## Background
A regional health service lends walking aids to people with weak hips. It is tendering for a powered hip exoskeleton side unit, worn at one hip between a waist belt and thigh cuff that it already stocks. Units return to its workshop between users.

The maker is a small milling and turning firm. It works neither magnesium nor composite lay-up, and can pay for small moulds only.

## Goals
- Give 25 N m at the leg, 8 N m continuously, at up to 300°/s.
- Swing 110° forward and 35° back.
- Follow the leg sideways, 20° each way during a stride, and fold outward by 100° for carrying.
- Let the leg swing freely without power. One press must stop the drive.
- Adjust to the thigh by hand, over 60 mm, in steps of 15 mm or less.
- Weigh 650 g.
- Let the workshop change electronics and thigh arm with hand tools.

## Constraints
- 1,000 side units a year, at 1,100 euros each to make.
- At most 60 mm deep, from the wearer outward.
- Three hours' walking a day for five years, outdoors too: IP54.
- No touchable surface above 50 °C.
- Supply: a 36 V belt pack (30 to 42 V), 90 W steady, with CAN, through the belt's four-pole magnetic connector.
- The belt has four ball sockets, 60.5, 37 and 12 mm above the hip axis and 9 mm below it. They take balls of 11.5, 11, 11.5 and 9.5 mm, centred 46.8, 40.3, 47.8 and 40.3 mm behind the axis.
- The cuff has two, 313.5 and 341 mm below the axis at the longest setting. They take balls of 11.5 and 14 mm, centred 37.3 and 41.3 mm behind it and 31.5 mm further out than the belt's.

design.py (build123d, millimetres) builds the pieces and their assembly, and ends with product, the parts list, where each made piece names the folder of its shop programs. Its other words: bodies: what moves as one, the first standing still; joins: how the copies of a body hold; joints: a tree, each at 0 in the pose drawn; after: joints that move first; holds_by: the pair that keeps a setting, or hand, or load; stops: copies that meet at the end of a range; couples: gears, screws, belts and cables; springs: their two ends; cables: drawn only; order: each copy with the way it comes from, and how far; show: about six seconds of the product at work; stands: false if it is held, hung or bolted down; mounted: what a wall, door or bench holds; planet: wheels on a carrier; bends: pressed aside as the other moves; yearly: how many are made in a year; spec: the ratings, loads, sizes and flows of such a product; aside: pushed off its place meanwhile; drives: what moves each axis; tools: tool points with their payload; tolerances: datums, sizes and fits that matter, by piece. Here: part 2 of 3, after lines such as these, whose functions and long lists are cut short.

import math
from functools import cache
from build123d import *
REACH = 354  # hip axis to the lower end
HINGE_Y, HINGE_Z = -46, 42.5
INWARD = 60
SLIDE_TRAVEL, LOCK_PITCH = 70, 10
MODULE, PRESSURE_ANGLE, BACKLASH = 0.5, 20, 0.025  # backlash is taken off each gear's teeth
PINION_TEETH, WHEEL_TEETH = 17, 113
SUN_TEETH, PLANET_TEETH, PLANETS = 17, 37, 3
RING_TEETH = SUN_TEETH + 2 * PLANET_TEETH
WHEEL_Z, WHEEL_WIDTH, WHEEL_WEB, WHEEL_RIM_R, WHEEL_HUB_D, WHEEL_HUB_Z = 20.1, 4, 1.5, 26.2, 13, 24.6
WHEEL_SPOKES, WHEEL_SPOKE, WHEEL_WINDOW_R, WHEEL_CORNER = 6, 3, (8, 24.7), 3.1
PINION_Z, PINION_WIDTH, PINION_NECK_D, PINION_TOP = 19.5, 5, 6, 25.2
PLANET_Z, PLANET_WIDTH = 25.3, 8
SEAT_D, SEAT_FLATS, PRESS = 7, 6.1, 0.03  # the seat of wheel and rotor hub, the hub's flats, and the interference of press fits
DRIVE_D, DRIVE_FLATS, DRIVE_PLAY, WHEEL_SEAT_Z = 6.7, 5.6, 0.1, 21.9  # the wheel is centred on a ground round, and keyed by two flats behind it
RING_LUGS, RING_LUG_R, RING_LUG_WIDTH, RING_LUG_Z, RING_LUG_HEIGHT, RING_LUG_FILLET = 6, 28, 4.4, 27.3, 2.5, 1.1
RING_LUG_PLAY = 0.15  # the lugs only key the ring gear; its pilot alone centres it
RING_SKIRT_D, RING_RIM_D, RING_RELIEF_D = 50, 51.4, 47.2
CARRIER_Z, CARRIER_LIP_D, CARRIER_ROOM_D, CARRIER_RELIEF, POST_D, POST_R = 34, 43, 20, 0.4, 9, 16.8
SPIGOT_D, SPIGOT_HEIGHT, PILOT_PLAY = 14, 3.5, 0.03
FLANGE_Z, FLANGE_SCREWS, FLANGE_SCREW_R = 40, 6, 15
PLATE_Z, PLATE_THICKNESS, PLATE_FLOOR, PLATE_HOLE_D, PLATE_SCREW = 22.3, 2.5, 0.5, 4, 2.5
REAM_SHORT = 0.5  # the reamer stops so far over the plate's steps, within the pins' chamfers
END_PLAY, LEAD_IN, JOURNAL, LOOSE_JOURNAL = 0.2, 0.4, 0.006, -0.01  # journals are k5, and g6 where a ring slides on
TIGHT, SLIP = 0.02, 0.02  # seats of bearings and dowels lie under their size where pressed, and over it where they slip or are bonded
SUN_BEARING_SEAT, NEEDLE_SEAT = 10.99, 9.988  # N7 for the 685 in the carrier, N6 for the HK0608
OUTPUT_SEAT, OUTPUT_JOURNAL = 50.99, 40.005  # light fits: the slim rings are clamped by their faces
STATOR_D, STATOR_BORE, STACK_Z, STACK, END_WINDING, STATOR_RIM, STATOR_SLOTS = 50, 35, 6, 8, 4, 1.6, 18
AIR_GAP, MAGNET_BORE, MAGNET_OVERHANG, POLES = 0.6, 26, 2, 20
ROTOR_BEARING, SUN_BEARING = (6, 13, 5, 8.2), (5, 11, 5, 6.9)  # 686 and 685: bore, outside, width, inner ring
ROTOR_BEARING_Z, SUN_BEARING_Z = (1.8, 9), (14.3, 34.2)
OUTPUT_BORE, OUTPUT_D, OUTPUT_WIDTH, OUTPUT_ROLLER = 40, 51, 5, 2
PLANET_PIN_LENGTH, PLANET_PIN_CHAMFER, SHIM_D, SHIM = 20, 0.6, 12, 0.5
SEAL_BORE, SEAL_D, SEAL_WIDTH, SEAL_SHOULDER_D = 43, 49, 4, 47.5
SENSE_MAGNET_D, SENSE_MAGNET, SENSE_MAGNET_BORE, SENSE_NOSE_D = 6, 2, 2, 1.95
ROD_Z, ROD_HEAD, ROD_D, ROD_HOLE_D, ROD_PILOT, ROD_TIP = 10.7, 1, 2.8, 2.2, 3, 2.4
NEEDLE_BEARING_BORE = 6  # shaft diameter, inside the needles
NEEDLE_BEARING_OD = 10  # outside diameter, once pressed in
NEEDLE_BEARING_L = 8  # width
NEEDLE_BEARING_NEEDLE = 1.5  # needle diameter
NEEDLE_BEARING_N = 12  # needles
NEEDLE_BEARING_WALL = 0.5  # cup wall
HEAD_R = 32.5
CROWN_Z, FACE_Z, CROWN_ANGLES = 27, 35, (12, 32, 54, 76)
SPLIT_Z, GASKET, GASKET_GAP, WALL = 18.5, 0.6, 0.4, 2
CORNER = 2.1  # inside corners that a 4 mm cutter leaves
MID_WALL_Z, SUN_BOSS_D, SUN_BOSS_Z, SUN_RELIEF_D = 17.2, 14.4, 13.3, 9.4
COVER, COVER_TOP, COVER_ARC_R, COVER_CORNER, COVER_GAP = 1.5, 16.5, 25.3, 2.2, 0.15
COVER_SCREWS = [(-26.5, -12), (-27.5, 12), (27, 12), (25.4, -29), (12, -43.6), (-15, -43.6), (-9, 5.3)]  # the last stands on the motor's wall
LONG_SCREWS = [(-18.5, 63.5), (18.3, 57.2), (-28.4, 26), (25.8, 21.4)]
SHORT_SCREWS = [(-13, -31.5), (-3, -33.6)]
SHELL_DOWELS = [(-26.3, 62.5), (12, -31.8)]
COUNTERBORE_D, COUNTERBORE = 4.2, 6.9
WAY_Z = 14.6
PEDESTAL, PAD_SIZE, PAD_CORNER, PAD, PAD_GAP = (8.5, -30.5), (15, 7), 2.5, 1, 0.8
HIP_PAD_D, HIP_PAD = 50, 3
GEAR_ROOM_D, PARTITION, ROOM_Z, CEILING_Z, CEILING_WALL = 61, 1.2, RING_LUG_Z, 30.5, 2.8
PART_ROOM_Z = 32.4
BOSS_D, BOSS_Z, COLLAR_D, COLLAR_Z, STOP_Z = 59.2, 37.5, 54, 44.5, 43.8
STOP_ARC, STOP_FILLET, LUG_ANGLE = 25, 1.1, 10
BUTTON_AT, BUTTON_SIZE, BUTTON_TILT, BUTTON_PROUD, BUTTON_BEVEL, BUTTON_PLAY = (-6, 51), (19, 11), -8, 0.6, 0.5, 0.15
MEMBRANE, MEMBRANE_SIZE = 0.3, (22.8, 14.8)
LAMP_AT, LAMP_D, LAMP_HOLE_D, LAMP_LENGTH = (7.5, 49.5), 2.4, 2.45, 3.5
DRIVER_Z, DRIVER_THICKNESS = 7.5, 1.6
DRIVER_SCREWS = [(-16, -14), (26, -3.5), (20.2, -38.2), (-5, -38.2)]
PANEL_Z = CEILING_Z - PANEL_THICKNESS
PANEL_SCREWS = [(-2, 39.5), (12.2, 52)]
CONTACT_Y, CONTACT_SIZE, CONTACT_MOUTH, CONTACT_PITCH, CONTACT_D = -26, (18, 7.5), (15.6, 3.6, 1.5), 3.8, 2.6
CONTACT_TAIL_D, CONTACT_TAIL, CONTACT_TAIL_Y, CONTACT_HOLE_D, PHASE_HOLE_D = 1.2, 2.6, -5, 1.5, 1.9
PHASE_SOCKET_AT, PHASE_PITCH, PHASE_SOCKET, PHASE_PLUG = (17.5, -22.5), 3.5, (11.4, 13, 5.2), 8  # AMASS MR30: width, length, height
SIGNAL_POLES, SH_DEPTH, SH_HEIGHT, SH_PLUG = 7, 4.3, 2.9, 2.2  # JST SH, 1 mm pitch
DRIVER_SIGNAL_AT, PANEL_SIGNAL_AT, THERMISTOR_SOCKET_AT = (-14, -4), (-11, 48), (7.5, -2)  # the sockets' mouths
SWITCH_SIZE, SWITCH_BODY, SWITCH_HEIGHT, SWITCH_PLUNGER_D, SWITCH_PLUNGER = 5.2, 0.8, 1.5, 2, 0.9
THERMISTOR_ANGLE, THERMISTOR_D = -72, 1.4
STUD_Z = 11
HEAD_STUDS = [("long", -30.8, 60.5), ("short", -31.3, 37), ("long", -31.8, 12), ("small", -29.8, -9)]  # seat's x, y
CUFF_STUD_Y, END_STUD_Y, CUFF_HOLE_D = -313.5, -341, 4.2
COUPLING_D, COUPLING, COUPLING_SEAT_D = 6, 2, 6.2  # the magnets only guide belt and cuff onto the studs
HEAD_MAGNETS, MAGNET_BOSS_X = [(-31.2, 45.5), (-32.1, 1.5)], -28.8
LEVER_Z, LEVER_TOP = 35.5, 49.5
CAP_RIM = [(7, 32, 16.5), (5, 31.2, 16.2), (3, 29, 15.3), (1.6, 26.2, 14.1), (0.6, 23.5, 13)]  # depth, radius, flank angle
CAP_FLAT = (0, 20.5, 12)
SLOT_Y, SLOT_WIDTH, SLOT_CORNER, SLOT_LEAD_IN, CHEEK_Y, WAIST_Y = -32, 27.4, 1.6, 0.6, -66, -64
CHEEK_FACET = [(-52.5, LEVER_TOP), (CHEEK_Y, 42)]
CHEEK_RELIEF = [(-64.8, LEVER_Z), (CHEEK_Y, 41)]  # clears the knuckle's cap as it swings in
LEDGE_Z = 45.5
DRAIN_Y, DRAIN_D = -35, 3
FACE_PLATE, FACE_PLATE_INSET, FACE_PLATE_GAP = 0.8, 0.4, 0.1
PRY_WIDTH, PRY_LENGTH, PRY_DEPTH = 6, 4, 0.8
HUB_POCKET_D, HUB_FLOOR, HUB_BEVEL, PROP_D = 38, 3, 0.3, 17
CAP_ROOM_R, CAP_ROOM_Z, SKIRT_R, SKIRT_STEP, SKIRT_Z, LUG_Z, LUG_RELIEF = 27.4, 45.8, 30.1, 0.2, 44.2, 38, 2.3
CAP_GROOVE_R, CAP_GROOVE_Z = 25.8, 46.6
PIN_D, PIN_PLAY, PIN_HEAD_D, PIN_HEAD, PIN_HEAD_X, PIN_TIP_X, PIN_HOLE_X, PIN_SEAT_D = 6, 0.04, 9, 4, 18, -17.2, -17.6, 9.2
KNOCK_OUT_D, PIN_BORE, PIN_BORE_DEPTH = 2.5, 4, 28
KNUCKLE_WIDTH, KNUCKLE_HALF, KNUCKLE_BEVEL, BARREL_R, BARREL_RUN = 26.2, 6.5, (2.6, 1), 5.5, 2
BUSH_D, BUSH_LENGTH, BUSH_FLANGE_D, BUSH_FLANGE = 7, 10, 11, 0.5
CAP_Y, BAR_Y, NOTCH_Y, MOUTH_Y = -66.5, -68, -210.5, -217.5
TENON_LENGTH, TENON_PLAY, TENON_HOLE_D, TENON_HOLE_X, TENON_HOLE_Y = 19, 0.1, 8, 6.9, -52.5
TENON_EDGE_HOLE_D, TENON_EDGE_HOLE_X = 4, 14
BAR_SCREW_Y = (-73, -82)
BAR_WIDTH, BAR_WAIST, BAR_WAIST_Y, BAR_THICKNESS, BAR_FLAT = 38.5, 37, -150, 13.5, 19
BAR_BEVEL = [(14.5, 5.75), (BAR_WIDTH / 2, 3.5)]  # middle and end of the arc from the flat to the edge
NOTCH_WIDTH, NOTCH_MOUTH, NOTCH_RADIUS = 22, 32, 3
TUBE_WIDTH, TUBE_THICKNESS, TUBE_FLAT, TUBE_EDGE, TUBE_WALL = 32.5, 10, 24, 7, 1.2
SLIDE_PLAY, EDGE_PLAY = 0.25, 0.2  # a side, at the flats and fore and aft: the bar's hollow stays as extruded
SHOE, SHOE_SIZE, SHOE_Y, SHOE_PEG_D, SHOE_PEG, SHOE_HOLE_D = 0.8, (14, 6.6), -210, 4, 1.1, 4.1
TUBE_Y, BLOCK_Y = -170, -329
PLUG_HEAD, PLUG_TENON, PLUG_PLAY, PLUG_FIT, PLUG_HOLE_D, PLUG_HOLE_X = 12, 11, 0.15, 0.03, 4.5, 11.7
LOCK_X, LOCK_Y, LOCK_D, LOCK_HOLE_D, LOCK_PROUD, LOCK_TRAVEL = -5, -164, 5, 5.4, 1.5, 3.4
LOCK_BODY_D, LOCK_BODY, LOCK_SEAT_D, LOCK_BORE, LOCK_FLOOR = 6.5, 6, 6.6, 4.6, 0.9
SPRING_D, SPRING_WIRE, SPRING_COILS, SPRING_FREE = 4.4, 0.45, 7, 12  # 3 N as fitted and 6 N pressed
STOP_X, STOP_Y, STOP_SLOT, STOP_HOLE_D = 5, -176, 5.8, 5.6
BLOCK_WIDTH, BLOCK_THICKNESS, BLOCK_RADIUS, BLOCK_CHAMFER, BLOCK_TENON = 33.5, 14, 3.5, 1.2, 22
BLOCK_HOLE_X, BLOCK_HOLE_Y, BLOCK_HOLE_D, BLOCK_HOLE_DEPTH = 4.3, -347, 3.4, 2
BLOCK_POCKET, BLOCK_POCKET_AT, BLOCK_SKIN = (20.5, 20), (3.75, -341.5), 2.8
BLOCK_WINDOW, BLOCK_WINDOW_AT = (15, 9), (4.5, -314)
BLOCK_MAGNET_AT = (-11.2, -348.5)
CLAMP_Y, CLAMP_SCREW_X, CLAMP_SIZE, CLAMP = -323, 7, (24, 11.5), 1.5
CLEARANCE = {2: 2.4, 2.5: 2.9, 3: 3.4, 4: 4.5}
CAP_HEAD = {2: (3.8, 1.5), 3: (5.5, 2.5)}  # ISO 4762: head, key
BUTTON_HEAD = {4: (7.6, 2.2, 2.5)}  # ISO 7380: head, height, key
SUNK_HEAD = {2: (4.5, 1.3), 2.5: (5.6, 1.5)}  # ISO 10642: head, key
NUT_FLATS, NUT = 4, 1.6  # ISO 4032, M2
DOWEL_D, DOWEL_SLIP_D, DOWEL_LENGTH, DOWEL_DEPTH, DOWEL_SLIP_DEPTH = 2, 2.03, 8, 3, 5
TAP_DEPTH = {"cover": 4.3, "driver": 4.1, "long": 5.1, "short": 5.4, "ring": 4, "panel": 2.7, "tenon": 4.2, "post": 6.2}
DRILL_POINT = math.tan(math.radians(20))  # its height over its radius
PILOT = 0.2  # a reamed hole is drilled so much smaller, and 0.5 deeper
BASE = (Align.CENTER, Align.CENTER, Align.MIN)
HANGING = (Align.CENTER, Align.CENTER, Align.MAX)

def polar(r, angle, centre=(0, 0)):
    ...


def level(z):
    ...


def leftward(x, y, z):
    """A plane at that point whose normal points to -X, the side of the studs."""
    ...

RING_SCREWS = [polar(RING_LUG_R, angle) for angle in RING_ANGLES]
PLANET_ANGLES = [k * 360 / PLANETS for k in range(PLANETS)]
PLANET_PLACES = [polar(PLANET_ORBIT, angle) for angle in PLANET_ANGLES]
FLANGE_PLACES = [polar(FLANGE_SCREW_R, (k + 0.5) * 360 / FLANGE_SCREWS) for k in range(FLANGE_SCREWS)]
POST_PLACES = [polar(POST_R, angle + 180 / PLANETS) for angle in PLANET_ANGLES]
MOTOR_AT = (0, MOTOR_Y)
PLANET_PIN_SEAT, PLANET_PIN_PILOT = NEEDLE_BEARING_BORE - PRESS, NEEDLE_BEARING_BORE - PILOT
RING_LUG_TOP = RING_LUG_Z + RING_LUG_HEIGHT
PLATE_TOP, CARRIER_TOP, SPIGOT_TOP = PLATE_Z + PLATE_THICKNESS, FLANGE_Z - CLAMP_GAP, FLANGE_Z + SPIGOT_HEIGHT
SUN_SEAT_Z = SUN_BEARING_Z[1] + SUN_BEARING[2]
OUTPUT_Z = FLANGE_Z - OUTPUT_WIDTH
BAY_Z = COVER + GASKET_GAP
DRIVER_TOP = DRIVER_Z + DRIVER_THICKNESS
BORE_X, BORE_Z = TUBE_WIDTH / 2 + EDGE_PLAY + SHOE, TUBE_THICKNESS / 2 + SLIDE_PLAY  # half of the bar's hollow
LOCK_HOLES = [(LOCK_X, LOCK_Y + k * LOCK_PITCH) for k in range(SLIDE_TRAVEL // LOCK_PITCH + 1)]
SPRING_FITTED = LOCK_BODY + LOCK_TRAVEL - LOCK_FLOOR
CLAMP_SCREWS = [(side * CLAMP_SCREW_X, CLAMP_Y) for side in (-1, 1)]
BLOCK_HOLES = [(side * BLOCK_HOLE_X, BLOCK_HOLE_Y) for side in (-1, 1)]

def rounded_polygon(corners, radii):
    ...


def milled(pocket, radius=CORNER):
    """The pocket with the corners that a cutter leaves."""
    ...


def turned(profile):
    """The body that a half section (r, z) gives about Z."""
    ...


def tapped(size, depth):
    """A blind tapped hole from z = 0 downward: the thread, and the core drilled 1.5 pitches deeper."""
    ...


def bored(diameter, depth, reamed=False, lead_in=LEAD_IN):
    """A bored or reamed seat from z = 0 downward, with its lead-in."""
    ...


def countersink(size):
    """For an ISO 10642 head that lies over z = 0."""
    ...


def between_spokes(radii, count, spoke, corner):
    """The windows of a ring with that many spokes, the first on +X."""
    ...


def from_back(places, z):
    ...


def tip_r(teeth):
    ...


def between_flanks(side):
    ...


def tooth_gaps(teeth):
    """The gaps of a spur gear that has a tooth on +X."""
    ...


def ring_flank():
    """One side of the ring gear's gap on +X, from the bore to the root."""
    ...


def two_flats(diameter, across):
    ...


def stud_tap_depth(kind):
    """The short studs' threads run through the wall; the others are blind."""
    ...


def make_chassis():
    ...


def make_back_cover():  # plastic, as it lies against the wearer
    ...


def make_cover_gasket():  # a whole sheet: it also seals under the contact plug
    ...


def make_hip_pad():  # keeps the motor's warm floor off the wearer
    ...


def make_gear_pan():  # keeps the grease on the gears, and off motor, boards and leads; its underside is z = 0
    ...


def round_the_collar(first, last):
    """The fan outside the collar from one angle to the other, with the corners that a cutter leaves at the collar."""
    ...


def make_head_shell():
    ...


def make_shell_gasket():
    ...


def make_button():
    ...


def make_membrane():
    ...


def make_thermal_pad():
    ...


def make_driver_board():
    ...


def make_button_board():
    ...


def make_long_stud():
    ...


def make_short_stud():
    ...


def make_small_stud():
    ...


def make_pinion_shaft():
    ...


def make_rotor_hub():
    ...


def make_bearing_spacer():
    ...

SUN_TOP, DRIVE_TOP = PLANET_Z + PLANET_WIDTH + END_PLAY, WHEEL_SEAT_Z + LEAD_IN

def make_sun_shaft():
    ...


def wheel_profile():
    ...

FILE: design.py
@cache
def make_wheel():
    blank, gaps, drive = turned(wheel_profile()), tooth_gaps(WHEEL_TEETH), two_flats(DRIVE_D, DRIVE_FLATS)
    windows = between_spokes(WHEEL_WINDOW_R, WHEEL_SPOKES, WHEEL_SPOKE, WHEEL_CORNER)
    with BuildPart() as wheel:
        add(blank)
        with BuildSketch(level(WHEEL_Z + WHEEL_WEB)):
            Circle(WHEEL_RIM_R)
            Circle(WHEEL_HUB_D / 2, mode=Mode.SUBTRACT)
        extrude(amount=WHEEL_WIDTH, mode=Mode.SUBTRACT)
        extrude(windows, amount=WHEEL_HUB_Z, dir=(0, 0, 1), mode=Mode.SUBTRACT)
        extrude(drive, amount=WHEEL_HUB_Z, dir=(0, 0, 1), mode=Mode.SUBTRACT)
        extrude(gaps, amount=WHEEL_HUB_Z, dir=(0, 0, 1), mode=Mode.SUBTRACT)
    return wheel.part


def planet_profile():
    bore, tip, top = NEEDLE_SEAT / 2, tip_r(PLANET_TEETH), PLANET_Z + PLANET_WIDTH
    return [(bore, PLANET_Z, 0.3), (tip, PLANET_Z, 0.2), (tip, top, 0.2), (bore, top, 0.3)]


def make_planet():
    blank, gaps = turned(planet_profile()), tooth_gaps(PLANET_TEETH)
    with BuildPart() as planet:
        add(blank)
        extrude(gaps, amount=FLANGE_Z, dir=(0, 0, 1), mode=Mode.SUBTRACT)
    return planet.part


def ring_profile():
    tip, pilot, skirt, flange = MODULE * (RING_TEETH / 2 - 1), (OUTPUT_SEAT - PILOT_PLAY) / 2, RING_SKIRT_D / 2, RING_LUG_R + RING_LUG_WIDTH / 2
    return [(tip, PLANET_Z), (skirt, PLANET_Z, 0.2), (skirt, RING_LUG_Z), (flange, RING_LUG_Z), (flange, RING_LUG_TOP, 0.3), (pilot, RING_LUG_TOP), (pilot, OUTPUT_Z, 0.3),
            (RING_RELIEF_D / 2, OUTPUT_Z), (RING_RELIEF_D / 2, SUN_TOP), (tip, SUN_TOP)]


def ring_outline():
    with BuildSketch() as outline:
        Circle(RING_RIM_D / 2)
        with PolarLocations(RING_LUG_R - RING_LUG_WIDTH / 2, RING_LUGS):
            SlotCenterToCenter(RING_LUG_WIDTH, RING_LUG_WIDTH - RING_LUG_PLAY)
        fillet(outline.vertices().filter_by(lambda v: abs(math.hypot(v.X, v.Y) - RING_RIM_D / 2) < 0.01), RING_LUG_FILLET)
    return outline.sketch


@cache
def make_ring_gear():  # its lugs carry the torque into the shell, and its pilot clamps the output bearing's outer ring
    blank, outline, gap = turned(ring_profile()), ring_outline(), between_flanks(ring_flank())
    with BuildPart() as ring:
        add(blank)
        extrude(outline, amount=FLANGE_Z, dir=(0, 0, 1), mode=Mode.INTERSECT)
        with Locations(*RING_SCREWS):
            Cylinder(CLEARANCE[2] / 2, FLANGE_Z, align=BASE, mode=Mode.SUBTRACT)
        with BuildSketch():
            with PolarLocations(0, RING_TEETH):
                add(gap)
        extrude(amount=FLANGE_Z, mode=Mode.SUBTRACT)
    return ring.part


def carrier_profile(foot=CARRIER_Z):
    """foot: the blank is turned with a collar down to there, out of which the posts are milled."""
    journal, spigot, bore, rod, lip = OUTPUT_JOURNAL / 2, (SPIGOT_D - PILOT_PLAY) / 2, SUN_BEARING_SEAT / 2, ROD_HOLE_D / 2, CARRIER_LIP_D / 2
    collar = [(CARRIER_ROOM_D / 2, CARRIER_Z), (CARRIER_ROOM_D / 2, foot)] * (foot < CARRIER_Z)
    return [(bore, CARRIER_Z, 0.3), *collar, (lip, foot), (lip, OUTPUT_Z), (journal, OUTPUT_Z), (journal, CARRIER_TOP, LEAD_IN), (spigot, CARRIER_TOP),
            (spigot, SPIGOT_TOP, LEAD_IN), (rod, SPIGOT_TOP), (rod, SUN_SEAT_Z + CARRIER_RELIEF), (SUN_RELIEF_D / 2, SUN_SEAT_Z + CARRIER_RELIEF),
            (SUN_RELIEF_D / 2, SUN_SEAT_Z), (bore, SUN_SEAT_Z)]


def make_carrier():  # with the plate on its three posts it is a cage, which holds both ends of the planets' pins
    blank, pin_seat = turned(carrier_profile()), bored(PLANET_PIN_SEAT, FLANGE_Z - CARRIER_Z, lead_in=0.3)
    post_hole = tapped(PLATE_SCREW, TAP_DEPTH["post"])
    with BuildPart() as carrier:
        add(blank)
        with Locations(*[(x, y, PLATE_TOP) for x, y in POST_PLACES]):
            Cylinder(POST_D / 2, CARRIER_Z - PLATE_TOP, align=BASE)
        with from_back(POST_PLACES, PLATE_TOP):
            add(post_hole, mode=Mode.SUBTRACT)
        with from_back(PLANET_PLACES, CARRIER_Z):
            add(pin_seat, mode=Mode.SUBTRACT)
        with Locations(*[(x, y, CARRIER_Z) for x, y in FLANGE_PLACES]):
            Cylinder(3 / 2, FLANGE_Z, align=BASE, mode=Mode.SUBTRACT)  # M3
    return carrier.part


def make_carrier_plate():  # each pin is pressed down onto a step
    pin_seat, sink = bored(PLANET_PIN_SEAT, PLATE_THICKNESS - PLATE_FLOOR - REAM_SHORT, lead_in=0.3), countersink(PLATE_SCREW)
    corners = [place for pair in zip(PLANET_PLACES, POST_PLACES) for place in pair]
    with BuildSketch() as middle:
        Polygon(*corners, align=None)
        offset(amount=-POST_D / 2)
    window = milled(middle.sketch, POST_D / 2)
    with BuildPart() as plate:
        with BuildSketch():
            Polygon(*corners, align=None)
            offset(amount=POST_D / 2)
            add(window, mode=Mode.SUBTRACT)
        extrude(amount=PLATE_THICKNESS)
        with Locations(*[(x, y, PLATE_THICKNESS) for x, y in PLANET_PLACES]):
            add(pin_seat, mode=Mode.SUBTRACT)
            Hole(PLANET_PIN_PILOT / 2, PLATE_THICKNESS - PLATE_FLOOR)
            Hole(PLATE_HOLE_D / 2)
        with Locations(*POST_PLACES):
            add(sink, mode=Mode.SUBTRACT)
            Hole(CLEARANCE[PLATE_SCREW] / 2)
    return plate.part


ROD_SHOULDER_Z, ROD_END_Z = SUN_SEAT_Z + CARRIER_RELIEF, SPIGOT_TOP + ROD_TIP


def rod_profile():
    """From the back: the magnet's nose and seat, the shank, a shoulder and a pilot for the carrier, and the nut's thread."""
    nose, head, shank, pilot = SENSE_NOSE_D / 2, SENSE_MAGNET_D / 2, ROD_D / 2, (ROD_HOLE_D - SLIP) / 2
    seat, pilot_end = ROD_Z + SENSE_MAGNET, ROD_SHOULDER_Z + ROD_PILOT
    return [(0, ROD_Z), (nose, ROD_Z, 0.2), (nose, seat), (head, seat, 0.1), (head, seat + ROD_HEAD), (shank, seat + ROD_HEAD), (shank, ROD_SHOULDER_Z),
            (pilot, ROD_SHOULDER_Z), (pilot, pilot_end - 0.2), (2 / 2, pilot_end), (2 / 2, ROD_END_Z, 0.3), (0, ROD_END_Z)]


def make_encoder_rod():
    return turned(rod_profile())


# ================================================================ fork lever
def keyhole(radius, angle):
    """The lever's outline: a round, two straight flanks at that angle, and a hollow curve into the cheeks."""
    tangent, sin, cos = polar(radius, -angle), math.sin(math.radians(angle)), math.cos(math.radians(angle))
    knee = (tangent[0] + (SLOT_Y - tangent[1]) * sin / cos, SLOT_Y)
    waist = (knee[0] - (SLOT_Y - WAIST_Y) * (1 - cos) / sin, WAIST_Y)
    left = lambda point: (-point[0], point[1])
    with BuildSketch() as outline:
        with BuildLine():
            ThreePointArc(tangent, (0, radius), left(tangent))
            for side, way in ((lambda point: point, 1), (left, -1)):
                Line(side(tangent), side(knee))
                TangentArc(side(knee), side(waist), tangent=(-way * sin, -cos))
                Line(side(waist), side((waist[0], CHEEK_Y)))
            Line((waist[0], CHEEK_Y), (-waist[0], CHEEK_Y))
        make_face()
    return outline.sketch


def face_plate_outline(grow=0.0):
    _, radius, angle = CAP_FLAT
    return keyhole(radius - FACE_PLATE_INSET + grow, angle)


def skirt_room():
    """The ring-shaped room under the cap, broken by the stop lug; a relief on either side leaves the lug's whole face flat."""
    lug = round_the_collar(-90 - LUG_ANGLE, -90 + LUG_ANGLE)
    with BuildSketch() as whole:
        Circle(SKIRT_R)
        for side in (-1, 1):
            with Locations(Rot(Z=side * LUG_ANGLE) * Pos(side * CORNER, LUG_RELIEF - SKIRT_R - SKIRT_STEP)):
                SlotCenterToCenter(2 * LUG_RELIEF, 2 * LUG_RELIEF, rotation=90)
        add(lug, mode=Mode.SUBTRACT)
    rounded = milled(whole.sketch)
    with BuildSketch() as room:
        add(rounded)
        Circle(SEAL_D / 2, mode=Mode.SUBTRACT)
    return room.sketch


def ramp_y(z):
    """The end of the fork's slot: either flat of the knuckle lies on it at the end of its swing."""
    return HINGE_Y + (KNUCKLE_HALF + (z - HINGE_Z) * math.cos(math.radians(INWARD))) / math.sin(math.radians(INWARD))


def slot_section(y, z):
    with BuildSketch(level(z)) as section:
        with Locations((0, y)):
            RectangleRounded(SLOT_WIDTH, 50, SLOT_CORNER, align=(Align.CENTER, Align.MAX))
    return section.sketch


@cache
def make_fork_lever():
    *rim, flat = [keyhole(radius, angle).moved(Pos(Z=LEVER_TOP - depth)) for depth, radius, angle in (*CAP_RIM, CAP_FLAT)]
    recess, room = face_plate_outline(FACE_PLATE_GAP), skirt_room()
    ledge, ramp = slot_section(SLOT_Y, LEDGE_Z), [slot_section(ramp_y(z), z) for z in (LEVER_Z, LEDGE_Z)]
    spigot_seat, pin_seat = bored(SPIGOT_D, LEVER_TOP - FLANGE_Z), bored(PIN_D, PIN_HEAD_X - PIN_HOLE_X, reamed=True, lead_in=0.3)
    drive_seat = bored(NEEDLE_BEARING_BORE + SLIP, HUB_FLOOR, lead_in=0.3)
    groove = turned([(0, LEVER_Z), (CAP_ROOM_R, LEVER_Z), (CAP_ROOM_R, CAP_ROOM_Z), (CAP_GROOVE_R, CAP_ROOM_Z), (CAP_GROOVE_R, CAP_GROOVE_Z),
                     (SEAL_BORE / 2, CAP_GROOVE_Z), (SEAL_BORE / 2, FLANGE_Z, HUB_BEVEL), (0, FLANGE_Z)])
    with BuildPart() as lever:
        loft(rim)
        loft([rim[-1], flat], ruled=True)
        extrude(rim[0], amount=LEVER_TOP - CAP_RIM[0][0] - LEVER_Z, dir=(0, 0, -1))
        with BuildSketch(Plane.YZ):
            Polygon(*CHEEK_FACET, (CHEEK_Y, LEVER_TOP), align=None)
            Polygon(*CHEEK_RELIEF[::-1], (CHEEK_Y, LEVER_Z), align=None)
        extrude(amount=HEAD_R, both=True, mode=Mode.SUBTRACT)
        # the slot steps down over a ledge to the ramp that stops the knuckle
        extrude(ledge, amount=LEVER_TOP - LEDGE_Z, dir=(0, 0, 1), mode=Mode.SUBTRACT)
        loft(ramp, ruled=True, mode=Mode.SUBTRACT)
        with BuildSketch():  # the cheeks' lead-in for the knuckle
            with Locations((0, CHEEK_Y)):
                Trapezoid(SLOT_WIDTH + 2 * SLOT_LEAD_IN, 2 * SLOT_LEAD_IN, 45, align=(Align.CENTER, Align.MIN))
        extrude(amount=LEVER_TOP, mode=Mode.SUBTRACT)
        with Locations((0, DRAIN_Y, LEDGE_Z)):
            Hole(DRAIN_D / 2, LEDGE_Z - LEVER_Z)
        # under the cap: the stop lug, and the hub, which runs in the seal and clamps the output bearing's inner ring
        Cylinder(SKIRT_R + SKIRT_STEP, LUG_Z, align=BASE, mode=Mode.SUBTRACT)
        extrude(room, amount=SKIRT_Z, dir=(0, 0, 1), mode=Mode.SUBTRACT)
        add(groove, mode=Mode.SUBTRACT)
        # under the face plate: the screws to the carrier, round a boss that props the plate
        extrude(recess.moved(Pos(Z=LEVER_TOP - FACE_PLATE)), amount=FACE_PLATE, dir=(0, 0, 1), mode=Mode.SUBTRACT)
        with BuildSketch(level(LEVER_TOP - FACE_PLATE)):  # a blade lifts the plate off here
            with Locations((0, SLOT_Y)):
                RectangleRounded(PRY_WIDTH, 2 * PRY_LENGTH, CORNER)
        extrude(amount=-PRY_DEPTH, mode=Mode.SUBTRACT)
        with BuildSketch(level(FLANGE_Z + HUB_FLOOR)):
            Circle(HUB_POCKET_D / 2)
            Circle(PROP_D / 2, mode=Mode.SUBTRACT)
        extrude(amount=LEVER_TOP - FLANGE_Z - HUB_FLOOR, mode=Mode.SUBTRACT)
        with from_back([(0, 0)], FLANGE_Z):
            add(spigot_seat, mode=Mode.SUBTRACT)
        with Locations(*[(x, y, FLANGE_Z) for x, y in FLANGE_PLACES]):
            Cylinder(CLEARANCE[3] / 2, HUB_FLOOR, align=BASE, mode=Mode.SUBTRACT)
        with from_back(PLANET_PLACES, FLANGE_Z):  # the planets' pins reach in here and drive the lever
            add(drive_seat, mode=Mode.SUBTRACT)
        # hinge bore; in the rear cheek only a hole for a punch goes through
        with Locations(Plane.YZ.shift_origin((0, HINGE_Y, HINGE_Z)).offset(PIN_HEAD_X)):
            add(pin_seat, mode=Mode.SUBTRACT)
            Cylinder(PIN_SEAT_D / 2, 5, align=BASE, mode=Mode.SUBTRACT)
            Cylinder(KNOCK_OUT_D / 2, 2 * HEAD_R, align=HANGING, mode=Mode.SUBTRACT)
            with Locations((0, 0, PIN_HOLE_X - PIN_HEAD_X - 0.5)):  # the drill's point
                Cone(0, (PIN_D - PILOT) / 2, (PIN_D - PILOT) / 2 * DRILL_POINT, align=HANGING, mode=Mode.SUBTRACT)
    return lever.part


def make_face_plate():
    outline = face_plate_outline()
    with BuildPart() as plate:
        with BuildSketch():
            add(outline)
            with Locations((0, SLOT_Y)):
                Rectangle(100, 100, align=(Align.CENTER, Align.MAX), mode=Mode.SUBTRACT)
        extrude(amount=FACE_PLATE)
    return plate.part


def hinge_pin_profile():
    """From the head's underside at z = 0: a press seat for the front cheek, then the journal."""
    seat, journal, length, grip = (PIN_D + PRESS) / 2, (PIN_D - PIN_PLAY) / 2, PIN_HEAD_X - PIN_TIP_X, PIN_HEAD_X - SLOT_WIDTH / 2
    return [(0, -PIN_HEAD), (PIN_HEAD_D / 2, -PIN_HEAD, 0.8), (PIN_HEAD_D / 2, 0), (seat, 0), (seat, grip - 0.5), (journal, grip), (journal, length, 0.5),
            (PIN_BORE / 2, length), (PIN_BORE / 2, length - PIN_BORE_DEPTH), (0, length - PIN_BORE_DEPTH - PIN_BORE / 2 * DRILL_POINT)]


def make_hinge_pin():
    return turned(hinge_pin_profile())


# ================================================================ thigh; these pieces have their middle plane at Z = 0
def across(y):
    """The plane of the bar's section at y, with its normal up the bar."""
    return Plane((0, y, 0), x_dir=(-1, 0, 0), z_dir=(0, 1, 0))


def tube_corners(grow, reach=None):
    """The carbon tube's eight-sided outline, grown by that much a side; reach draws its edges out along their bevels."""
    slope = math.atan2(TUBE_THICKNESS - TUBE_EDGE, TUBE_WIDTH - TUBE_FLAT)
    flat = (TUBE_FLAT / 2 + grow * math.tan(slope / 2), TUBE_THICKNESS / 2 + grow)
    reach = reach or TUBE_WIDTH / 2 + grow
    edge = (reach, flat[1] - (reach - flat[0]) * math.tan(slope))
    upper = [edge, flat, (-flat[0], flat[1]), (-edge[0], edge[1])]
    return upper + [(-x, -y) for x, y in upper]


def bar_section():
    with BuildSketch() as section:
        with BuildLine():
            for x in (-1, 1):
                for y in (-1, 1):
                    ThreePointArc(*[(x * a, y * b) for a, b in [(BAR_FLAT / 2, BAR_THICKNESS / 2), *BAR_BEVEL]])
                Line((x * BAR_WIDTH / 2, -BAR_BEVEL[1][1]), (x * BAR_WIDTH / 2, BAR_BEVEL[1][1]))
                Line((-BAR_FLAT / 2, x * BAR_THICKNESS / 2), (BAR_FLAT / 2, x * BAR_THICKNESS / 2))
        make_face()
    return section.sketch


def arm_corners():
    x, (run, fall) = KNUCKLE_WIDTH / 2, KNUCKLE_BEVEL
    upper = [(x, KNUCKLE_HALF - fall), (x - run, KNUCKLE_HALF), (run - x, KNUCKLE_HALF), (-x, KNUCKLE_HALF - fall)]
    return upper + [(-a, -b) for a, b in upper]


def arm_side():
    """The arm from its side, about the pin: the flats run out on tangents into a barrel that clears the ramp."""
    turn = math.degrees(math.atan2(KNUCKLE_HALF, -BARREL_RUN) - math.acos(BARREL_R / math.hypot(KNUCKLE_HALF, BARREL_RUN)))
    upper = [polar(BARREL_R, turn), (-BARREL_RUN, KNUCKLE_HALF), (CAP_Y - HINGE_Y, KNUCKLE_HALF)]
    lower = [(y, -z) for y, z in upper[::-1]]
    with BuildSketch() as side:
        with BuildLine():
            Polyline(*upper, *lower)
            ThreePointArc(lower[-1], (BARREL_R, 0), upper[0])
        make_face()
    return side.sketch


def make_knuckle():
    barrel = Plane.YZ.shift_origin((0, HINGE_Y, 0)) * arm_side()
    cap, hole, bush_seat = bar_section(), tapped(2, TAP_DEPTH["tenon"]), bored(BUSH_D - TIGHT, KNUCKLE_WIDTH / 2, lead_in=0.3)
    with BuildPart() as knuckle:
        with BuildSketch(across(CAP_Y)):
            Polygon(*arm_corners(), align=None)
        extrude(amount=HINGE_Y + KNUCKLE_HALF - CAP_Y)
        extrude(barrel, amount=KNUCKLE_WIDTH, both=True, mode=Mode.INTERSECT)
        extrude(across(BAR_Y) * cap, amount=CAP_Y - BAR_Y, dir=(0, 1, 0))
        with BuildSketch(across(BAR_Y)):  # the tenon
            Polygon(*tube_corners(SLIDE_PLAY - TENON_PLAY, BORE_X - EDGE_PLAY), align=None)
        extrude(amount=-TENON_LENGTH)
        chamfer(knuckle.faces().sort_by(Axis.Y)[0].edges(), LEAD_IN)
        with BuildSketch(across(TENON_HOLE_Y)):
            with GridLocations(2 * TENON_HOLE_X, 0, 2, 1):
                Circle(TENON_HOLE_D / 2)
        extrude(amount=BAR_Y - TENON_LENGTH - TENON_HOLE_Y, mode=Mode.SUBTRACT)
        with BuildSketch(across(BAR_Y - TENON_EDGE_HOLE_D)):
            with GridLocations(2 * TENON_EDGE_HOLE_X, 0, 2, 1):
                Circle(TENON_EDGE_HOLE_D / 2)
        extrude(amount=-TENON_LENGTH, mode=Mode.SUBTRACT)
        with Locations(*[Plane((side * KNUCKLE_WIDTH / 2, HINGE_Y, 0), z_dir=(side, 0, 0)) for side in (-1, 1)]):
            add(bush_seat, mode=Mode.SUBTRACT)
        with from_back([(0, y) for y in BAR_SCREW_Y], TENON_PLAY - BORE_Z):
            add(hole, mode=Mode.SUBTRACT)
    return knuckle.part


def notch_outline():
    corners = [(-NOTCH_MOUTH / 2, MOUTH_Y - 5), (NOTCH_MOUTH / 2, MOUTH_Y - 5), (NOTCH_MOUTH / 2, MOUTH_Y), (NOTCH_WIDTH / 2, NOTCH_Y), (-NOTCH_WIDTH / 2, NOTCH_Y), (-NOTCH_MOUTH / 2, MOUTH_Y)]
    return rounded_polygon(corners, [0, 0, 0, NOTCH_RADIUS, NOTCH_RADIUS, 0])


STOP_SLOT_ENDS = [(STOP_X, y) for y in (STOP_Y + (STOP_SLOT - CAP_HEAD[3][0]) / 2, STOP_Y + SLIDE_TRAVEL - (STOP_SLOT - CAP_HEAD[3][0]) / 2)]


def make_bar():
    section, notch, sink = bar_section(), notch_outline(), countersink(2)
    with BuildPart() as bar:
        with BuildSketch(across(MOUTH_Y)):
            add(section)
            Polygon(*tube_corners(SLIDE_PLAY, BORE_X), align=None, mode=Mode.SUBTRACT)
        extrude(amount=BAR_Y - MOUTH_Y)
        with BuildSketch():  # the edges are milled to a slim waist
            with BuildLine():
                TangentArc((BAR_WAIST / 2, BAR_WAIST_Y), (BAR_WIDTH / 2, BAR_Y), tangent=(0, 1))
                Polyline((BAR_WIDTH / 2, BAR_Y), (BAR_WIDTH, BAR_Y), (BAR_WIDTH, MOUTH_Y), (BAR_WAIST / 2, MOUTH_Y), (BAR_WAIST / 2, BAR_WAIST_Y))
            make_face()
            mirror(about=Plane.YZ)
            add(notch)
        extrude(amount=BAR_THICKNESS, both=True, mode=Mode.SUBTRACT)
        with BuildSketch():  # in the back wall: stop slot, the lock's holes and screws
            SlotCenterPoint((STOP_X, STOP_Y + SLIDE_TRAVEL / 2), STOP_SLOT_ENDS[0], STOP_SLOT)
            with Locations(*LOCK_HOLES):
                Circle(LOCK_HOLE_D / 2)
            with Locations(*[(0, y) for y in BAR_SCREW_Y]):
                Circle(CLEARANCE[2] / 2)
        extrude(amount=-BAR_THICKNESS, mode=Mode.SUBTRACT)
        with Locations(*[(0, y, -BAR_THICKNESS / 2) for y in BAR_SCREW_Y]):
            add(sink, mode=Mode.SUBTRACT)
        with Locations(leftward(0, SHOE_Y, 0)):  # for the shoes' pegs
            Cylinder(SHOE_HOLE_D / 2, BAR_WIDTH, mode=Mode.SUBTRACT)
    return bar.part


def make_slide_shoe():  # bears the tube's edge at the bar's mouth; its back is z = 0
    with BuildPart() as shoe:
        Box(*SHOE_SIZE, SHOE, align=HANGING)
        chamfer(shoe.faces().sort_by(Axis.Z)[0].edges().filter_by(Axis.Y), LEAD_IN)
        Cylinder(SHOE_PEG_D / 2, SHOE_PEG, align=BASE)
        chamfer(shoe.faces().sort_by(Axis.Z)[-1].edges(), 0.2)
    return shoe.part


def lock_pin_profile():
    """From its shoulder at z = 0, which rests inside the bar's back wall. Pressed flush, only its cone is in the hole, and rides out of it."""
    wall, nose, body = BAR_THICKNESS / 2 - BORE_Z, LOCK_D / 2, LOCK_BODY_D / 2
    return [(0, -wall - LOCK_PROUD), (nose - LOCK_PROUD, -wall - LOCK_PROUD), (nose, -wall), (nose, 0), (body, 0, 0.1), (body, LOCK_BODY, 0.3),
            (LOCK_BORE / 2, LOCK_BODY), (LOCK_BORE / 2, LOCK_FLOOR), (0, LOCK_FLOOR)]


def make_lock_pin():
    return turned(lock_pin_profile())


def make_lock_spring():
    return ring(SPRING_D - 2 * SPRING_WIRE, SPRING_D, SPRING_FITTED)


def make_carbon_tube():
    with BuildPart() as tube:
        with BuildSketch(across(BLOCK_Y)):
            Polygon(*tube_corners(0), align=None)
            Polygon(*tube_corners(-TUBE_WALL), align=None, mode=Mode.SUBTRACT)
        extrude(amount=TUBE_Y - BLOCK_Y)
        with Locations(*CLAMP_SCREWS):
            Cylinder(CLEARANCE[4] / 2, TUBE_THICKNESS, align=BASE, mode=Mode.SUBTRACT)
        with Locations((STOP_X, STOP_Y)):
            Cylinder(STOP_HOLE_D / 2, TUBE_THICKNESS, align=HANGING, mode=Mode.SUBTRACT)
        with Locations(leftward(0, CUFF_STUD_Y, 0)):
            Cylinder(CUFF_HOLE_D / 2, TUBE_WIDTH, align=BASE, mode=Mode.SUBTRACT)
    return tube.part


def make_guide_plug():
    with BuildPart() as plug:
        with BuildSketch(across(TUBE_Y)):
            Polygon(*tube_corners(SLIDE_PLAY - PLUG_PLAY, BORE_X - EDGE_PLAY), align=None)
        extrude(amount=PLUG_HEAD)
        with BuildSketch(across(TUBE_Y)):
            Polygon(*tube_corners(-TUBE_WALL - PLUG_FIT), align=None)
        extrude(amount=-PLUG_TENON)
        ends = plug.faces().sort_by(Axis.Y)
        chamfer(ends[0].edges() + ends[-1].edges(), LEAD_IN)
        with BuildSketch(across(TUBE_Y)):
            with GridLocations(2 * PLUG_HOLE_X, 0, 2, 1):
                Circle(PLUG_HOLE_D / 2)
        extrude(amount=PLUG_HEAD, both=True, mode=Mode.SUBTRACT)
        with Locations((LOCK_X, LOCK_Y, -BORE_Z)):
            Cylinder(LOCK_SEAT_D / 2, LOCK_BODY + LOCK_TRAVEL, align=BASE, mode=Mode.SUBTRACT)
        with Locations((STOP_X, STOP_Y)):
            Hole(3 / 2)  # M3
    return plug.part


def block_pocket():
    """It lightens the block from behind, round the boss of the stud's thread."""
    with BuildSketch() as pocket:
        with Locations(BLOCK_POCKET_AT):
            Rectangle(*BLOCK_POCKET)
        with Locations((-BLOCK_WIDTH / 2, END_STUD_Y)):
            SlotCenterToCenter(2 * (stud_tap_depth("end") - 0.5), 7, mode=Mode.SUBTRACT)
    return milled(pocket.sketch)


def make_end_block():
    pocket = block_pocket()
    end_hole, cuff_hole = tapped(5, stud_tap_depth("end")), tapped(4, stud_tap_depth("cuff") - TUBE_WALL)
    with BuildPart() as block:
        with BuildSketch() as outline:
            with Locations((0, BLOCK_Y)):
                Rectangle(BLOCK_WIDTH, REACH + BLOCK_Y, align=(Align.CENTER, Align.MAX))
            fillet(outline.vertices().group_by(Axis.Y)[0], BLOCK_RADIUS)
        extrude(amount=BLOCK_THICKNESS / 2, both=True)
        chamfer(block.edges().filter_by(lambda e: abs(e.center().Z) > BLOCK_THICKNESS / 2 - 0.01 and e.center().Y < BLOCK_Y - 1), BLOCK_CHAMFER)
        with BuildSketch(across(BLOCK_Y)):  # the tenon
            Polygon(*tube_corners(-TUBE_WALL - TENON_PLAY), align=None)
        extrude(amount=BLOCK_TENON)
        chamfer(block.faces().sort_by(Axis.Y)[-1].edges(), LEAD_IN)
        extrude(pocket.moved(Pos(Z=BLOCK_THICKNESS / 2 - BLOCK_SKIN)), amount=BLOCK_THICKNESS, dir=(0, 0, -1), mode=Mode.SUBTRACT)
        with BuildSketch():
            with Locations(BLOCK_WINDOW_AT):
                RectangleRounded(*BLOCK_WINDOW, 3.2)
        extrude(amount=BLOCK_THICKNESS, both=True, mode=Mode.SUBTRACT)
        with Locations(*[(x, y, BLOCK_THICKNESS / 2) for x, y in BLOCK_HOLES]):
            Hole(BLOCK_HOLE_D / 2, BLOCK_HOLE_DEPTH)
        with Locations(*CLAMP_SCREWS):
            Hole(4 / 2)
        with Locations((*BLOCK_MAGNET_AT, -BLOCK_THICKNESS / 2)):
            Cylinder(COUPLING_SEAT_D / 2, COUPLING, align=BASE, mode=Mode.SUBTRACT)
        with Locations(leftward(-BLOCK_WIDTH / 2, END_STUD_Y, 0)):
            add(end_hole, mode=Mode.SUBTRACT)
        with Locations(leftward(TUBE_WALL + TENON_PLAY - TUBE_WIDTH / 2, CUFF_STUD_Y, 0)):
            add(cuff_hole, mode=Mode.SUBTRACT)
    return block.part


def make_clamp_plate():
    with BuildPart() as plate:
        with BuildSketch():
            RectangleRounded(*CLAMP_SIZE, 1)
            with GridLocations(2 * CLAMP_SCREW_X, 0, 2, 1):
                Circle(CLEARANCE[4] / 2, mode=Mode.SUBTRACT)
        extrude(amount=CLAMP)
    return plate.part


# ================================================================ bought parts
def ring(bore, outside, width, edge=0.0):
    corner = (edge,) if edge else ()
    return turned([(bore / 2, 0), (outside / 2, 0, *corner), (outside / 2, width, *corner), (bore / 2, width)])

def disc(diameter, length, edge):
    return turned([(0, 0), (diameter / 2, 0, edge), (diameter / 2, length, edge), (0, length)])


def socket_screw(size, length, head, top, key):
    """head: the half section from the shank to the top face."""
    blank = turned([(0, -length), (size / 2, -length, 0.12 * size), *head, (0, top)])
    with BuildPart() as screw:
        add(blank)
        with BuildSketch(level(top)):
            RegularPolygon(key / 2, 6, major_radius=False)
        extrude(amount=-0.5 * size, mode=Mode.SUBTRACT)
    return screw.part


def make_cap_screw(size, length):
    head, key = CAP_HEAD[size]
    return socket_screw(size, length, [(size / 2, 0), (head / 2, 0), (head / 2, size, 0.1 * size)], size, key)


def make_button_screw(size, length):
    head, height, key = BUTTON_HEAD[size]
    dome = [(head / 2 * r, height * z) for r, z in ((1, 0.15), (0.91, 0.4), (0.7, 0.76), (0.41, 1))]
    return socket_screw(size, length, [(size / 2, 0), (head / 2, 0), *dome], height, key)


def make_sunk_screw(size, length):
    head, key = SUNK_HEAD[size]
    return socket_screw(size, length, [(size / 2, (size - head) / 2), (head / 2, 0)], 0, key)


def make_nut():
    with BuildPart() as nut:
        with BuildSketch():
            RegularPolygon(NUT_FLATS / 2, 6, major_radius=False)
            Circle(2 / 2, mode=Mode.SUBTRACT)
        extrude(amount=NUT)
    return nut.part


def make_hinge_bush():
    bore, outside, flange, end = PIN_D / 2, BUSH_D / 2, BUSH_FLANGE_D / 2, BUSH_FLANGE - BUSH_LENGTH
    return turned([(bore, end), (outside, end, 0.2), (outside, 0), (flange, 0), (flange, BUSH_FLANGE), (bore, BUSH_FLANGE, 0.3)])


def make_pan_screw(length):
    blank = turned([(0, -length), (1, -length, 0.24), (1, 0), (2, 0), (2, 0.7), (1.2, 1.6), (0, 1.6)])
    with BuildPart() as screw:
        add(blank)
        with BuildSketch(level(1.6)):
            Rectangle(2, 0.45)
            Rectangle(0.45, 2)
        extrude(amount=-0.9, mode=Mode.SUBTRACT)
    return screw.part


def make_inner_ring(bearing):
    bore, _, width, inner = bearing
    return turned([(bore / 2, 0, 0.15), (inner / 2, 0), (inner / 2, width), (bore / 2, width, 0.15)])


def make_outer_ring(bearing):
    _, outside, width, inner = bearing
    return ring(inner + 0.4, outside, width, 0.3)


def make_output_outer_ring():
    track, half, middle = (OUTPUT_BORE + OUTPUT_D) / 4 + 0.25, OUTPUT_ROLLER * 0.707, OUTPUT_WIDTH / 2
    return turned([(track, 0), (OUTPUT_D / 2, 0, 0.2), (OUTPUT_D / 2, OUTPUT_WIDTH, 0.2), (track, OUTPUT_WIDTH), (track, middle + half), (track + half, middle), (track, middle - half)])


def make_output_inner_ring():  # the row of crossed rollers is drawn as one ridge
    pitch, half, middle = (OUTPUT_BORE + OUTPUT_D) / 4, OUTPUT_ROLLER * 0.707, OUTPUT_WIDTH / 2
    return turned([(OUTPUT_BORE / 2, 0, 0.2), (pitch - 0.25, 0), (pitch - 0.25, middle - half), (pitch, middle - half), (pitch + half, middle), (pitch, middle + half),
                   (pitch - 0.25, middle + half), (pitch - 0.25, OUTPUT_WIDTH), (OUTPUT_BORE / 2, OUTPUT_WIDTH, 0.2)])


def make_needle_bearing_cup():
    with BuildPart() as cup:
        Cylinder(NEEDLE_BEARING_OD / 2, NEEDLE_BEARING_L)
        fillet(cup.edges().filter_by(GeomType.CIRCLE), 0.8 * NEEDLE_BEARING_WALL)  # drawn and rolled over
        Cylinder(NEEDLE_BEARING_OD / 2 - NEEDLE_BEARING_WALL, NEEDLE_BEARING_L - 2 * NEEDLE_BEARING_WALL, mode=Mode.SUBTRACT)
        Cylinder(NEEDLE_BEARING_BORE / 2 + 0.2 * NEEDLE_BEARING_NEEDLE, NEEDLE_BEARING_L, mode=Mode.SUBTRACT)  # the lips keep the cage in
    return Pos(0, 0, NEEDLE_BEARING_L / 2) * cup.part


def make_needle_bearing_needles():
    middle, room = (NEEDLE_BEARING_BORE + NEEDLE_BEARING_NEEDLE) / 2, NEEDLE_BEARING_L - 2 * NEEDLE_BEARING_WALL
    with BuildPart() as needles:
        Cylinder(middle + 0.25 * NEEDLE_BEARING_NEEDLE, room - 0.2)  # the cage
        Cylinder(middle - 0.2 * NEEDLE_BEARING_NEEDLE, room, mode=Mode.SUBTRACT)
        with PolarLocations(middle, NEEDLE_BEARING_N):
            Cylinder(NEEDLE_BEARING_NEEDLE / 2 - 0.01, room - 0.4 * NEEDLE_BEARING_NEEDLE - 0.6)
    return Pos(0, 0, NEEDLE_BEARING_L / 2) * needles.part


def make_output_seal():
    r, room, w = SEAL_BORE / 2, (SEAL_D - SEAL_BORE) / 2, SEAL_WIDTH
    section = [(0.93, 1), (1, 0.9), (1, 0.1), (0.93, 0), (0.72, 0), (0.72, 0.72), (0.4, 0.72), (0.36, 0.1), (0.2, 0.08), (0, 0.3), (0.2, 0.72), (0.22, 1)]
    return turned([(r + a * room, b * w) for a, b in section])


def make_stator_stack():
    with BuildPart() as stack:
        Cylinder(STATOR_D / 2, STACK, align=BASE)
        Cylinder(STATOR_BORE / 2, STACK, align=BASE, mode=Mode.SUBTRACT)
        with PolarLocations(STATOR_BORE / 2, STATOR_SLOTS):
            Box(2.4, 1.2, STACK, align=BASE, mode=Mode.SUBTRACT)  # slot mouths between the teeth
    return stack.part


WINDING_R = STATOR_D / 2 - STATOR_RIM


def make_stator_windings():
    inner = STATOR_BORE / 2 + 1.3
    with BuildPart() as windings:
        with Locations((0, 0, -END_WINDING), (0, 0, STACK)):
            Cylinder(WINDING_R, END_WINDING, align=BASE)
            Cylinder(inner, END_WINDING, align=BASE, mode=Mode.SUBTRACT)
        ends = windings.edges().filter_by(GeomType.CIRCLE).group_by(Axis.Z)
        chamfer(ends[0] + ends[-1], END_WINDING * 0.3)
        with Locations((0, 0, -END_WINDING), (0, 0, STACK + END_WINDING)):
            with PolarLocations((WINDING_R + inner) / 2, STATOR_SLOTS):
                Box(WINDING_R - inner + 2, 0.8, END_WINDING * 1.5, mode=Mode.SUBTRACT)  # between the coils
    return windings.part


def make_rotor_magnets():
    outer, length = STATOR_BORE / 2 - AIR_GAP, STACK + 2 * MAGNET_OVERHANG
    with BuildPart() as rotor:
        with Locations((0, 0, STACK / 2)):
            Cylinder(outer, length)
            Cylinder(MAGNET_BORE / 2, length, mode=Mode.SUBTRACT)
            with PolarLocations(outer, POLES):
                Box((outer - MAGNET_BORE / 2) * 1.1, 0.5, length, mode=Mode.SUBTRACT)  # between the magnets
    return rotor.part


def contact_places():
    return [((1.5 - k) * CONTACT_PITCH, CONTACT_TAIL_Y) for k in range(4)]


CONTACT_Z = (BAY_Z + DRIVER_Z) / 2


def make_contacts():
    with BuildPart() as contacts:
        with BuildSketch(Plane.XZ.offset(CONTACT_MOUTH[2])):
            with Locations(*[(x, CONTACT_Z) for x, _ in contact_places()]):
                Circle(CONTACT_D / 2)
        extrude(amount=CONTACT_TAIL_D - CONTACT_TAIL_Y - CONTACT_MOUTH[2])
        with Locations(*[(x, y, CONTACT_Z) for x, y in contact_places()]):
            Cylinder(CONTACT_TAIL_D / 2, DRIVER_Z + CONTACT_TAIL - CONTACT_Z, align=BASE)
    return contacts.part


def make_contact_plug():  # the belt's lead sits in its mouth, which takes the shear; one square end is the key
    contacts, (width, height, depth) = make_contacts(), CONTACT_MOUTH
    with BuildPart() as plug:
        with Locations((0, 0, CONTACT_Z)):
            Box(*CONTACT_SIZE, DRIVER_Z - BAY_Z, align=(Align.CENTER, Align.MAX, Align.CENTER))
        with BuildSketch(Plane.XZ):
            with Locations((0, CONTACT_Z)):
                SlotOverall(width, height)
                Rectangle(width / 2, height, align=(Align.MIN, Align.CENTER))
        extrude(amount=depth, mode=Mode.SUBTRACT)
        add(contacts, mode=Mode.SUBTRACT)
    return plug.part


def socket(width, depth, height):
    """A side-entry socket that hangs under z = 0; its mouth is at the origin and faces +Y."""
    with BuildPart() as body:
        Box(width, depth, height, align=(Align.CENTER, Align.MAX, Align.MAX))
        with Locations((0, 0, -height / 2)):
            Box(width - 1.2, depth, height - 1.2, mode=Mode.SUBTRACT)
        with Locations((width / 2 - 0.6, 0, -0.6)):
            Box(0.6, depth / 2, 0.6, align=(Align.MAX, Align.MAX, Align.MAX))  # the key
    return body.part


def plug(width, depth, height, grip):
    with BuildPart() as body:
        with Locations((0, 0, -height / 2)):
            Box(width - 1.3, depth / 2, height - 1.3, align=(Align.CENTER, Align.MAX, Align.CENTER))
            with Locations((width / 2 - 0.6, 0, height / 2 - 0.6)):
                Box(0.65, depth / 2, 0.65, align=(Align.MAX, Align.MAX, Align.MAX), mode=Mode.SUBTRACT)
            Box(width - 0.4, grip, height - 0.2, align=(Align.CENTER, Align.MIN, Align.CENTER))
    return body.part


def sh_size(poles):
    return poles + 2, SH_DEPTH, SH_HEIGHT


def make_switch_body():
    with BuildPart() as body:
        Box(SWITCH_SIZE, SWITCH_SIZE, SWITCH_BODY, align=BASE)
        with Locations((0, 0, 0.25)):
            Cylinder(SWITCH_PLUNGER_D / 2 + 0.05, SWITCH_BODY, align=BASE, mode=Mode.SUBTRACT)
    return body.part


# ================================================================ places
HIP = Location(Plane.XZ.shift_origin((0, 0, REACH)))  # from the pieces' frame to the product's
MOTOR = HIP * Pos(*MOTOR_AT)
THIGH = HIP * Pos(Z=HINGE_Z)
BUTTON = HIP * Pos(*BUTTON_AT) * Rot(Z=BUTTON_TILT)
FLIP = Rot(X=180)


def meshed(direction, mate_teeth, teeth):
    """The turn of a gear that lies in that direction from its mate, whose tooth is on +X."""
    return direction + 180 - (0.5 - direction * mate_teeth / 360 % 1) * 360 / teeth


def at(x, y, z):
    return [round(value, 3) for value in (HIP * Pos(x, y, z)).position]


def way(x, y, z):
    return [x, -z, y]


ROTOR = MOTOR * Rot(Z=meshed(90, WHEEL_TEETH, PINION_TEETH))
PLANET_FRAMES = [HIP * Pos(*place) for place in PLANET_PLACES]
STUD_FRAMES = [HIP * Location(leftward(x, y, STUD_Z)) for _, x, y in HEAD_STUDS]
LOCK_FRAME = THIGH * Pos(LOCK_X, LOCK_Y, -BORE_Z)
PHASE_MOUTH = (PHASE_SOCKET_AT[0], PHASE_SOCKET_AT[1] + PHASE_SOCKET[1] - 1)
DRIVER_SIGNAL = HIP * Pos(*DRIVER_SIGNAL_AT, DRIVER_Z) * Rot(Z=90)
PANEL_SIGNAL = HIP * Pos(*PANEL_SIGNAL_AT, PANEL_Z) * Rot(Z=90)
THERMISTOR_AT = (*polar(WINDING_R + THERMISTOR_D / 2, THERMISTOR_ANGLE, MOTOR_AT), WAY_Z + 0.2)

if __name__ == "__main__":
    long_screw, short_screw, flange_screw = make_cap_screw(2, 16), make_cap_screw(2, 6), make_cap_screw(3, 8)
    driver_screw, panel_screw = make_pan_screw(5), make_pan_screw(3)
    sunk_screw, plate_screw, clamp_screw = make_sunk_screw(2, 5), make_sunk_screw(PLATE_SCREW, 8), make_button_screw(4, 8)
    dowel, planet_pin = disc(DOWEL_D, DOWEL_LENGTH, 0.2), disc(NEEDLE_BEARING_BORE, PLANET_PIN_LENGTH, PLANET_PIN_CHAMFER)
    rotor_inner, rotor_outer = make_inner_ring(ROTOR_BEARING), make_outer_ring(ROTOR_BEARING)
    sun_inner, sun_outer = make_inner_ring(SUN_BEARING), make_outer_ring(SUN_BEARING)
    planet, needle_cup, needles, shim = make_planet(), make_needle_bearing_cup(), make_needle_bearing_needles(), ring(NEEDLE_BEARING_BORE + 0.06, SHIM_D, SHIM)
    sense_magnet, coupling_magnet = ring(SENSE_MAGNET_BORE, SENSE_MAGNET_D, SENSE_MAGNET, 0.2), disc(COUPLING_D, COUPLING, 0.2)
    long_stud, bush, shoe = make_long_stud(), make_hinge_bush(), make_slide_shoe()
    signal_socket, signal_plug = socket(*sh_size(SIGNAL_POLES)), plug(*sh_size(SIGNAL_POLES), SH_PLUG)
    assembly = Compound(children=[
        HIP * make_chassis(),  # Chassis-1
        HIP * make_head_shell(),  # Head shell-1
        HIP * Pos(Z=SPLIT_Z - (GASKET - GASKET_GAP) / 2) * make_shell_gasket(),  # Shell gasket-1
        HIP * make_back_cover(),  # Back cover-1
        HIP * Pos(Z=COVER - (GASKET - GASKET_GAP) / 2) * make_cover_gasket(),  # Cover gasket-1
        MOTOR * Pos(Z=-HIP_PAD) * make_hip_pad(),  # Hip pad-1
        HIP * Pos(Z=SPLIT_Z) * make_gear_pan(),  # Gear pan-1
        *[HIP * Pos(x, y, COUNTERBORE) * FLIP * long_screw for x, y in LONG_SCREWS],  # Long shell screw
        *[HIP * Pos(x, y, MID_WALL_Z) * FLIP * short_screw for x, y in SHORT_SCREWS],  # Short shell screw
        *[HIP * Pos(x, y, 0) * FLIP * sunk_screw for x, y in COVER_SCREWS],  # Cover screw
        *[HIP * Pos(x, y, SPLIT_Z - DOWEL_DEPTH) * dowel for x, y in SHELL_DOWELS],  # Dowel
        STUD_FRAMES[0] * long_stud,  # Long stud-1
        STUD_FRAMES[1] * make_short_stud(),  # Short stud-1
        STUD_FRAMES[2] * long_stud,  # Long stud-2
        STUD_FRAMES[3] * make_small_stud(),  # Small stud-1
        *[HIP * Location(leftward(x + COUPLING, y, STUD_Z)) * coupling_magnet for x, y in HEAD_MAGNETS],  # Coupling magnet
        THIGH * Pos(*BLOCK_MAGNET_AT, -BLOCK_THICKNESS / 2) * coupling_magnet,  # Coupling magnet-3
        MOTOR * Pos(Z=STACK_Z) * make_stator_stack(),  # Stator-1
        MOTOR * Pos(Z=STACK_Z) * make_stator_windings(),  # Windings-1
        HIP * Pos(*THERMISTOR_AT) * disc(THERMISTOR_D, 2, 0.4),  # Thermistor-1
        ROTOR * Pos(Z=STACK_Z) * make_rotor_magnets(),  # Rotor-1
        ROTOR * make_rotor_hub(),  # Rotor hub-1
        ROTOR * make_pinion_shaft(),  # Pinion shaft-1
        MOTOR * make_bearing_spacer(),  # Bearing spacer-1
        *[MOTOR * Pos(Z=z) * rotor_inner for z in ROTOR_BEARING_Z],  # Rotor bearing inner ring
        *[MOTOR * Pos(Z=z) * rotor_outer for z in ROTOR_BEARING_Z],  # Rotor bearing outer ring
        ROTOR * Pos(Z=PINION_TOP) * sense_magnet,  # Encoder magnet-1
        HIP * Pos(Z=ROD_Z) * sense_magnet,  # Encoder magnet-2
        HIP * make_encoder_rod(),  # Encoder rod-1
        HIP * Pos(Z=SPIGOT_TOP) * make_nut(),  # Rod nut-1
        HIP * make_wheel(),  # Wheel-1
        HIP * make_sun_shaft(),  # Sun shaft-1
        *[HIP * Pos(Z=z) * sun_inner for z in SUN_BEARING_Z],  # Sun bearing inner ring
        *[HIP * Pos(Z=z) * sun_outer for z in SUN_BEARING_Z],  # Sun bearing outer ring
        *[frame * Rot(Z=meshed(angle, SUN_TEETH, PLANET_TEETH)) * planet for frame, angle in zip(PLANET_FRAMES, PLANET_ANGLES)],  # Planet
        *[frame * Pos(Z=PLANET_Z) * needle_cup for frame in PLANET_FRAMES],  # Needle cup
        *[frame * Pos(Z=PLANET_Z) * needles for frame in PLANET_FRAMES],  # Needles
        *[frame * Pos(Z=PLATE_Z + PLATE_FLOOR) * planet_pin for frame in PLANET_FRAMES],  # Planet pin
        *[frame * Pos(Z=z) * shim for z in (PLATE_TOP, CARRIER_Z - SHIM) for frame in PLANET_FRAMES],  # Planet washer
        HIP * make_carrier(),  # Carrier-1
        HIP * Pos(Z=PLATE_Z) * make_carrier_plate(),  # Carrier plate-1
        *[HIP * Pos(x, y, PLATE_Z) * FLIP * plate_screw for x, y in POST_PLACES],  # Carrier screw
        HIP * make_ring_gear(),  # Ring gear-1
        *[HIP * Pos(x, y, RING_LUG_Z) * FLIP * short_screw for x, y in RING_SCREWS],  # Ring screw
        HIP * Pos(Z=OUTPUT_Z) * make_output_outer_ring(),  # Output bearing outer ring-1
        HIP * Pos(Z=OUTPUT_Z) * make_output_inner_ring(),  # Output bearing inner ring-1
        HIP * Pos(Z=COLLAR_Z - SEAL_WIDTH) * make_output_seal(),  # Output seal-1
        BUTTON * make_button(),  # Button-1
        BUTTON * Pos(Z=PART_ROOM_Z - MEMBRANE) * make_membrane(),  # Membrane-1
        HIP * Pos(*BUTTON_AT, CEILING_Z) * make_switch_body(),  # Switch body-1
        HIP * Pos(*BUTTON_AT, CEILING_Z + SWITCH_HEIGHT - SWITCH_PLUNGER) * disc(SWITCH_PLUNGER_D, SWITCH_PLUNGER, 0.1),  # Switch plunger-1
        HIP * Pos(*LAMP_AT, FACE_Z - LAMP_LENGTH) * disc(LAMP_D, LAMP_LENGTH, 0.1),  # Light pipe-1
        HIP * Pos(Z=PANEL_Z) * make_button_board(),  # Button board-1
        *[HIP * Pos(x, y, PANEL_Z) * FLIP * panel_screw for x, y in PANEL_SCREWS],  # Button board screw
        HIP * Pos(Z=DRIVER_Z) * make_driver_board(),  # Driver board-1
        *[HIP * Pos(x, y, DRIVER_Z) * FLIP * driver_screw for x, y in DRIVER_SCREWS],  # Driver board screw
        HIP * Pos(*PEDESTAL, DRIVER_TOP - (PAD - PAD_GAP) / 2) * make_thermal_pad(),  # Thermal pad-1
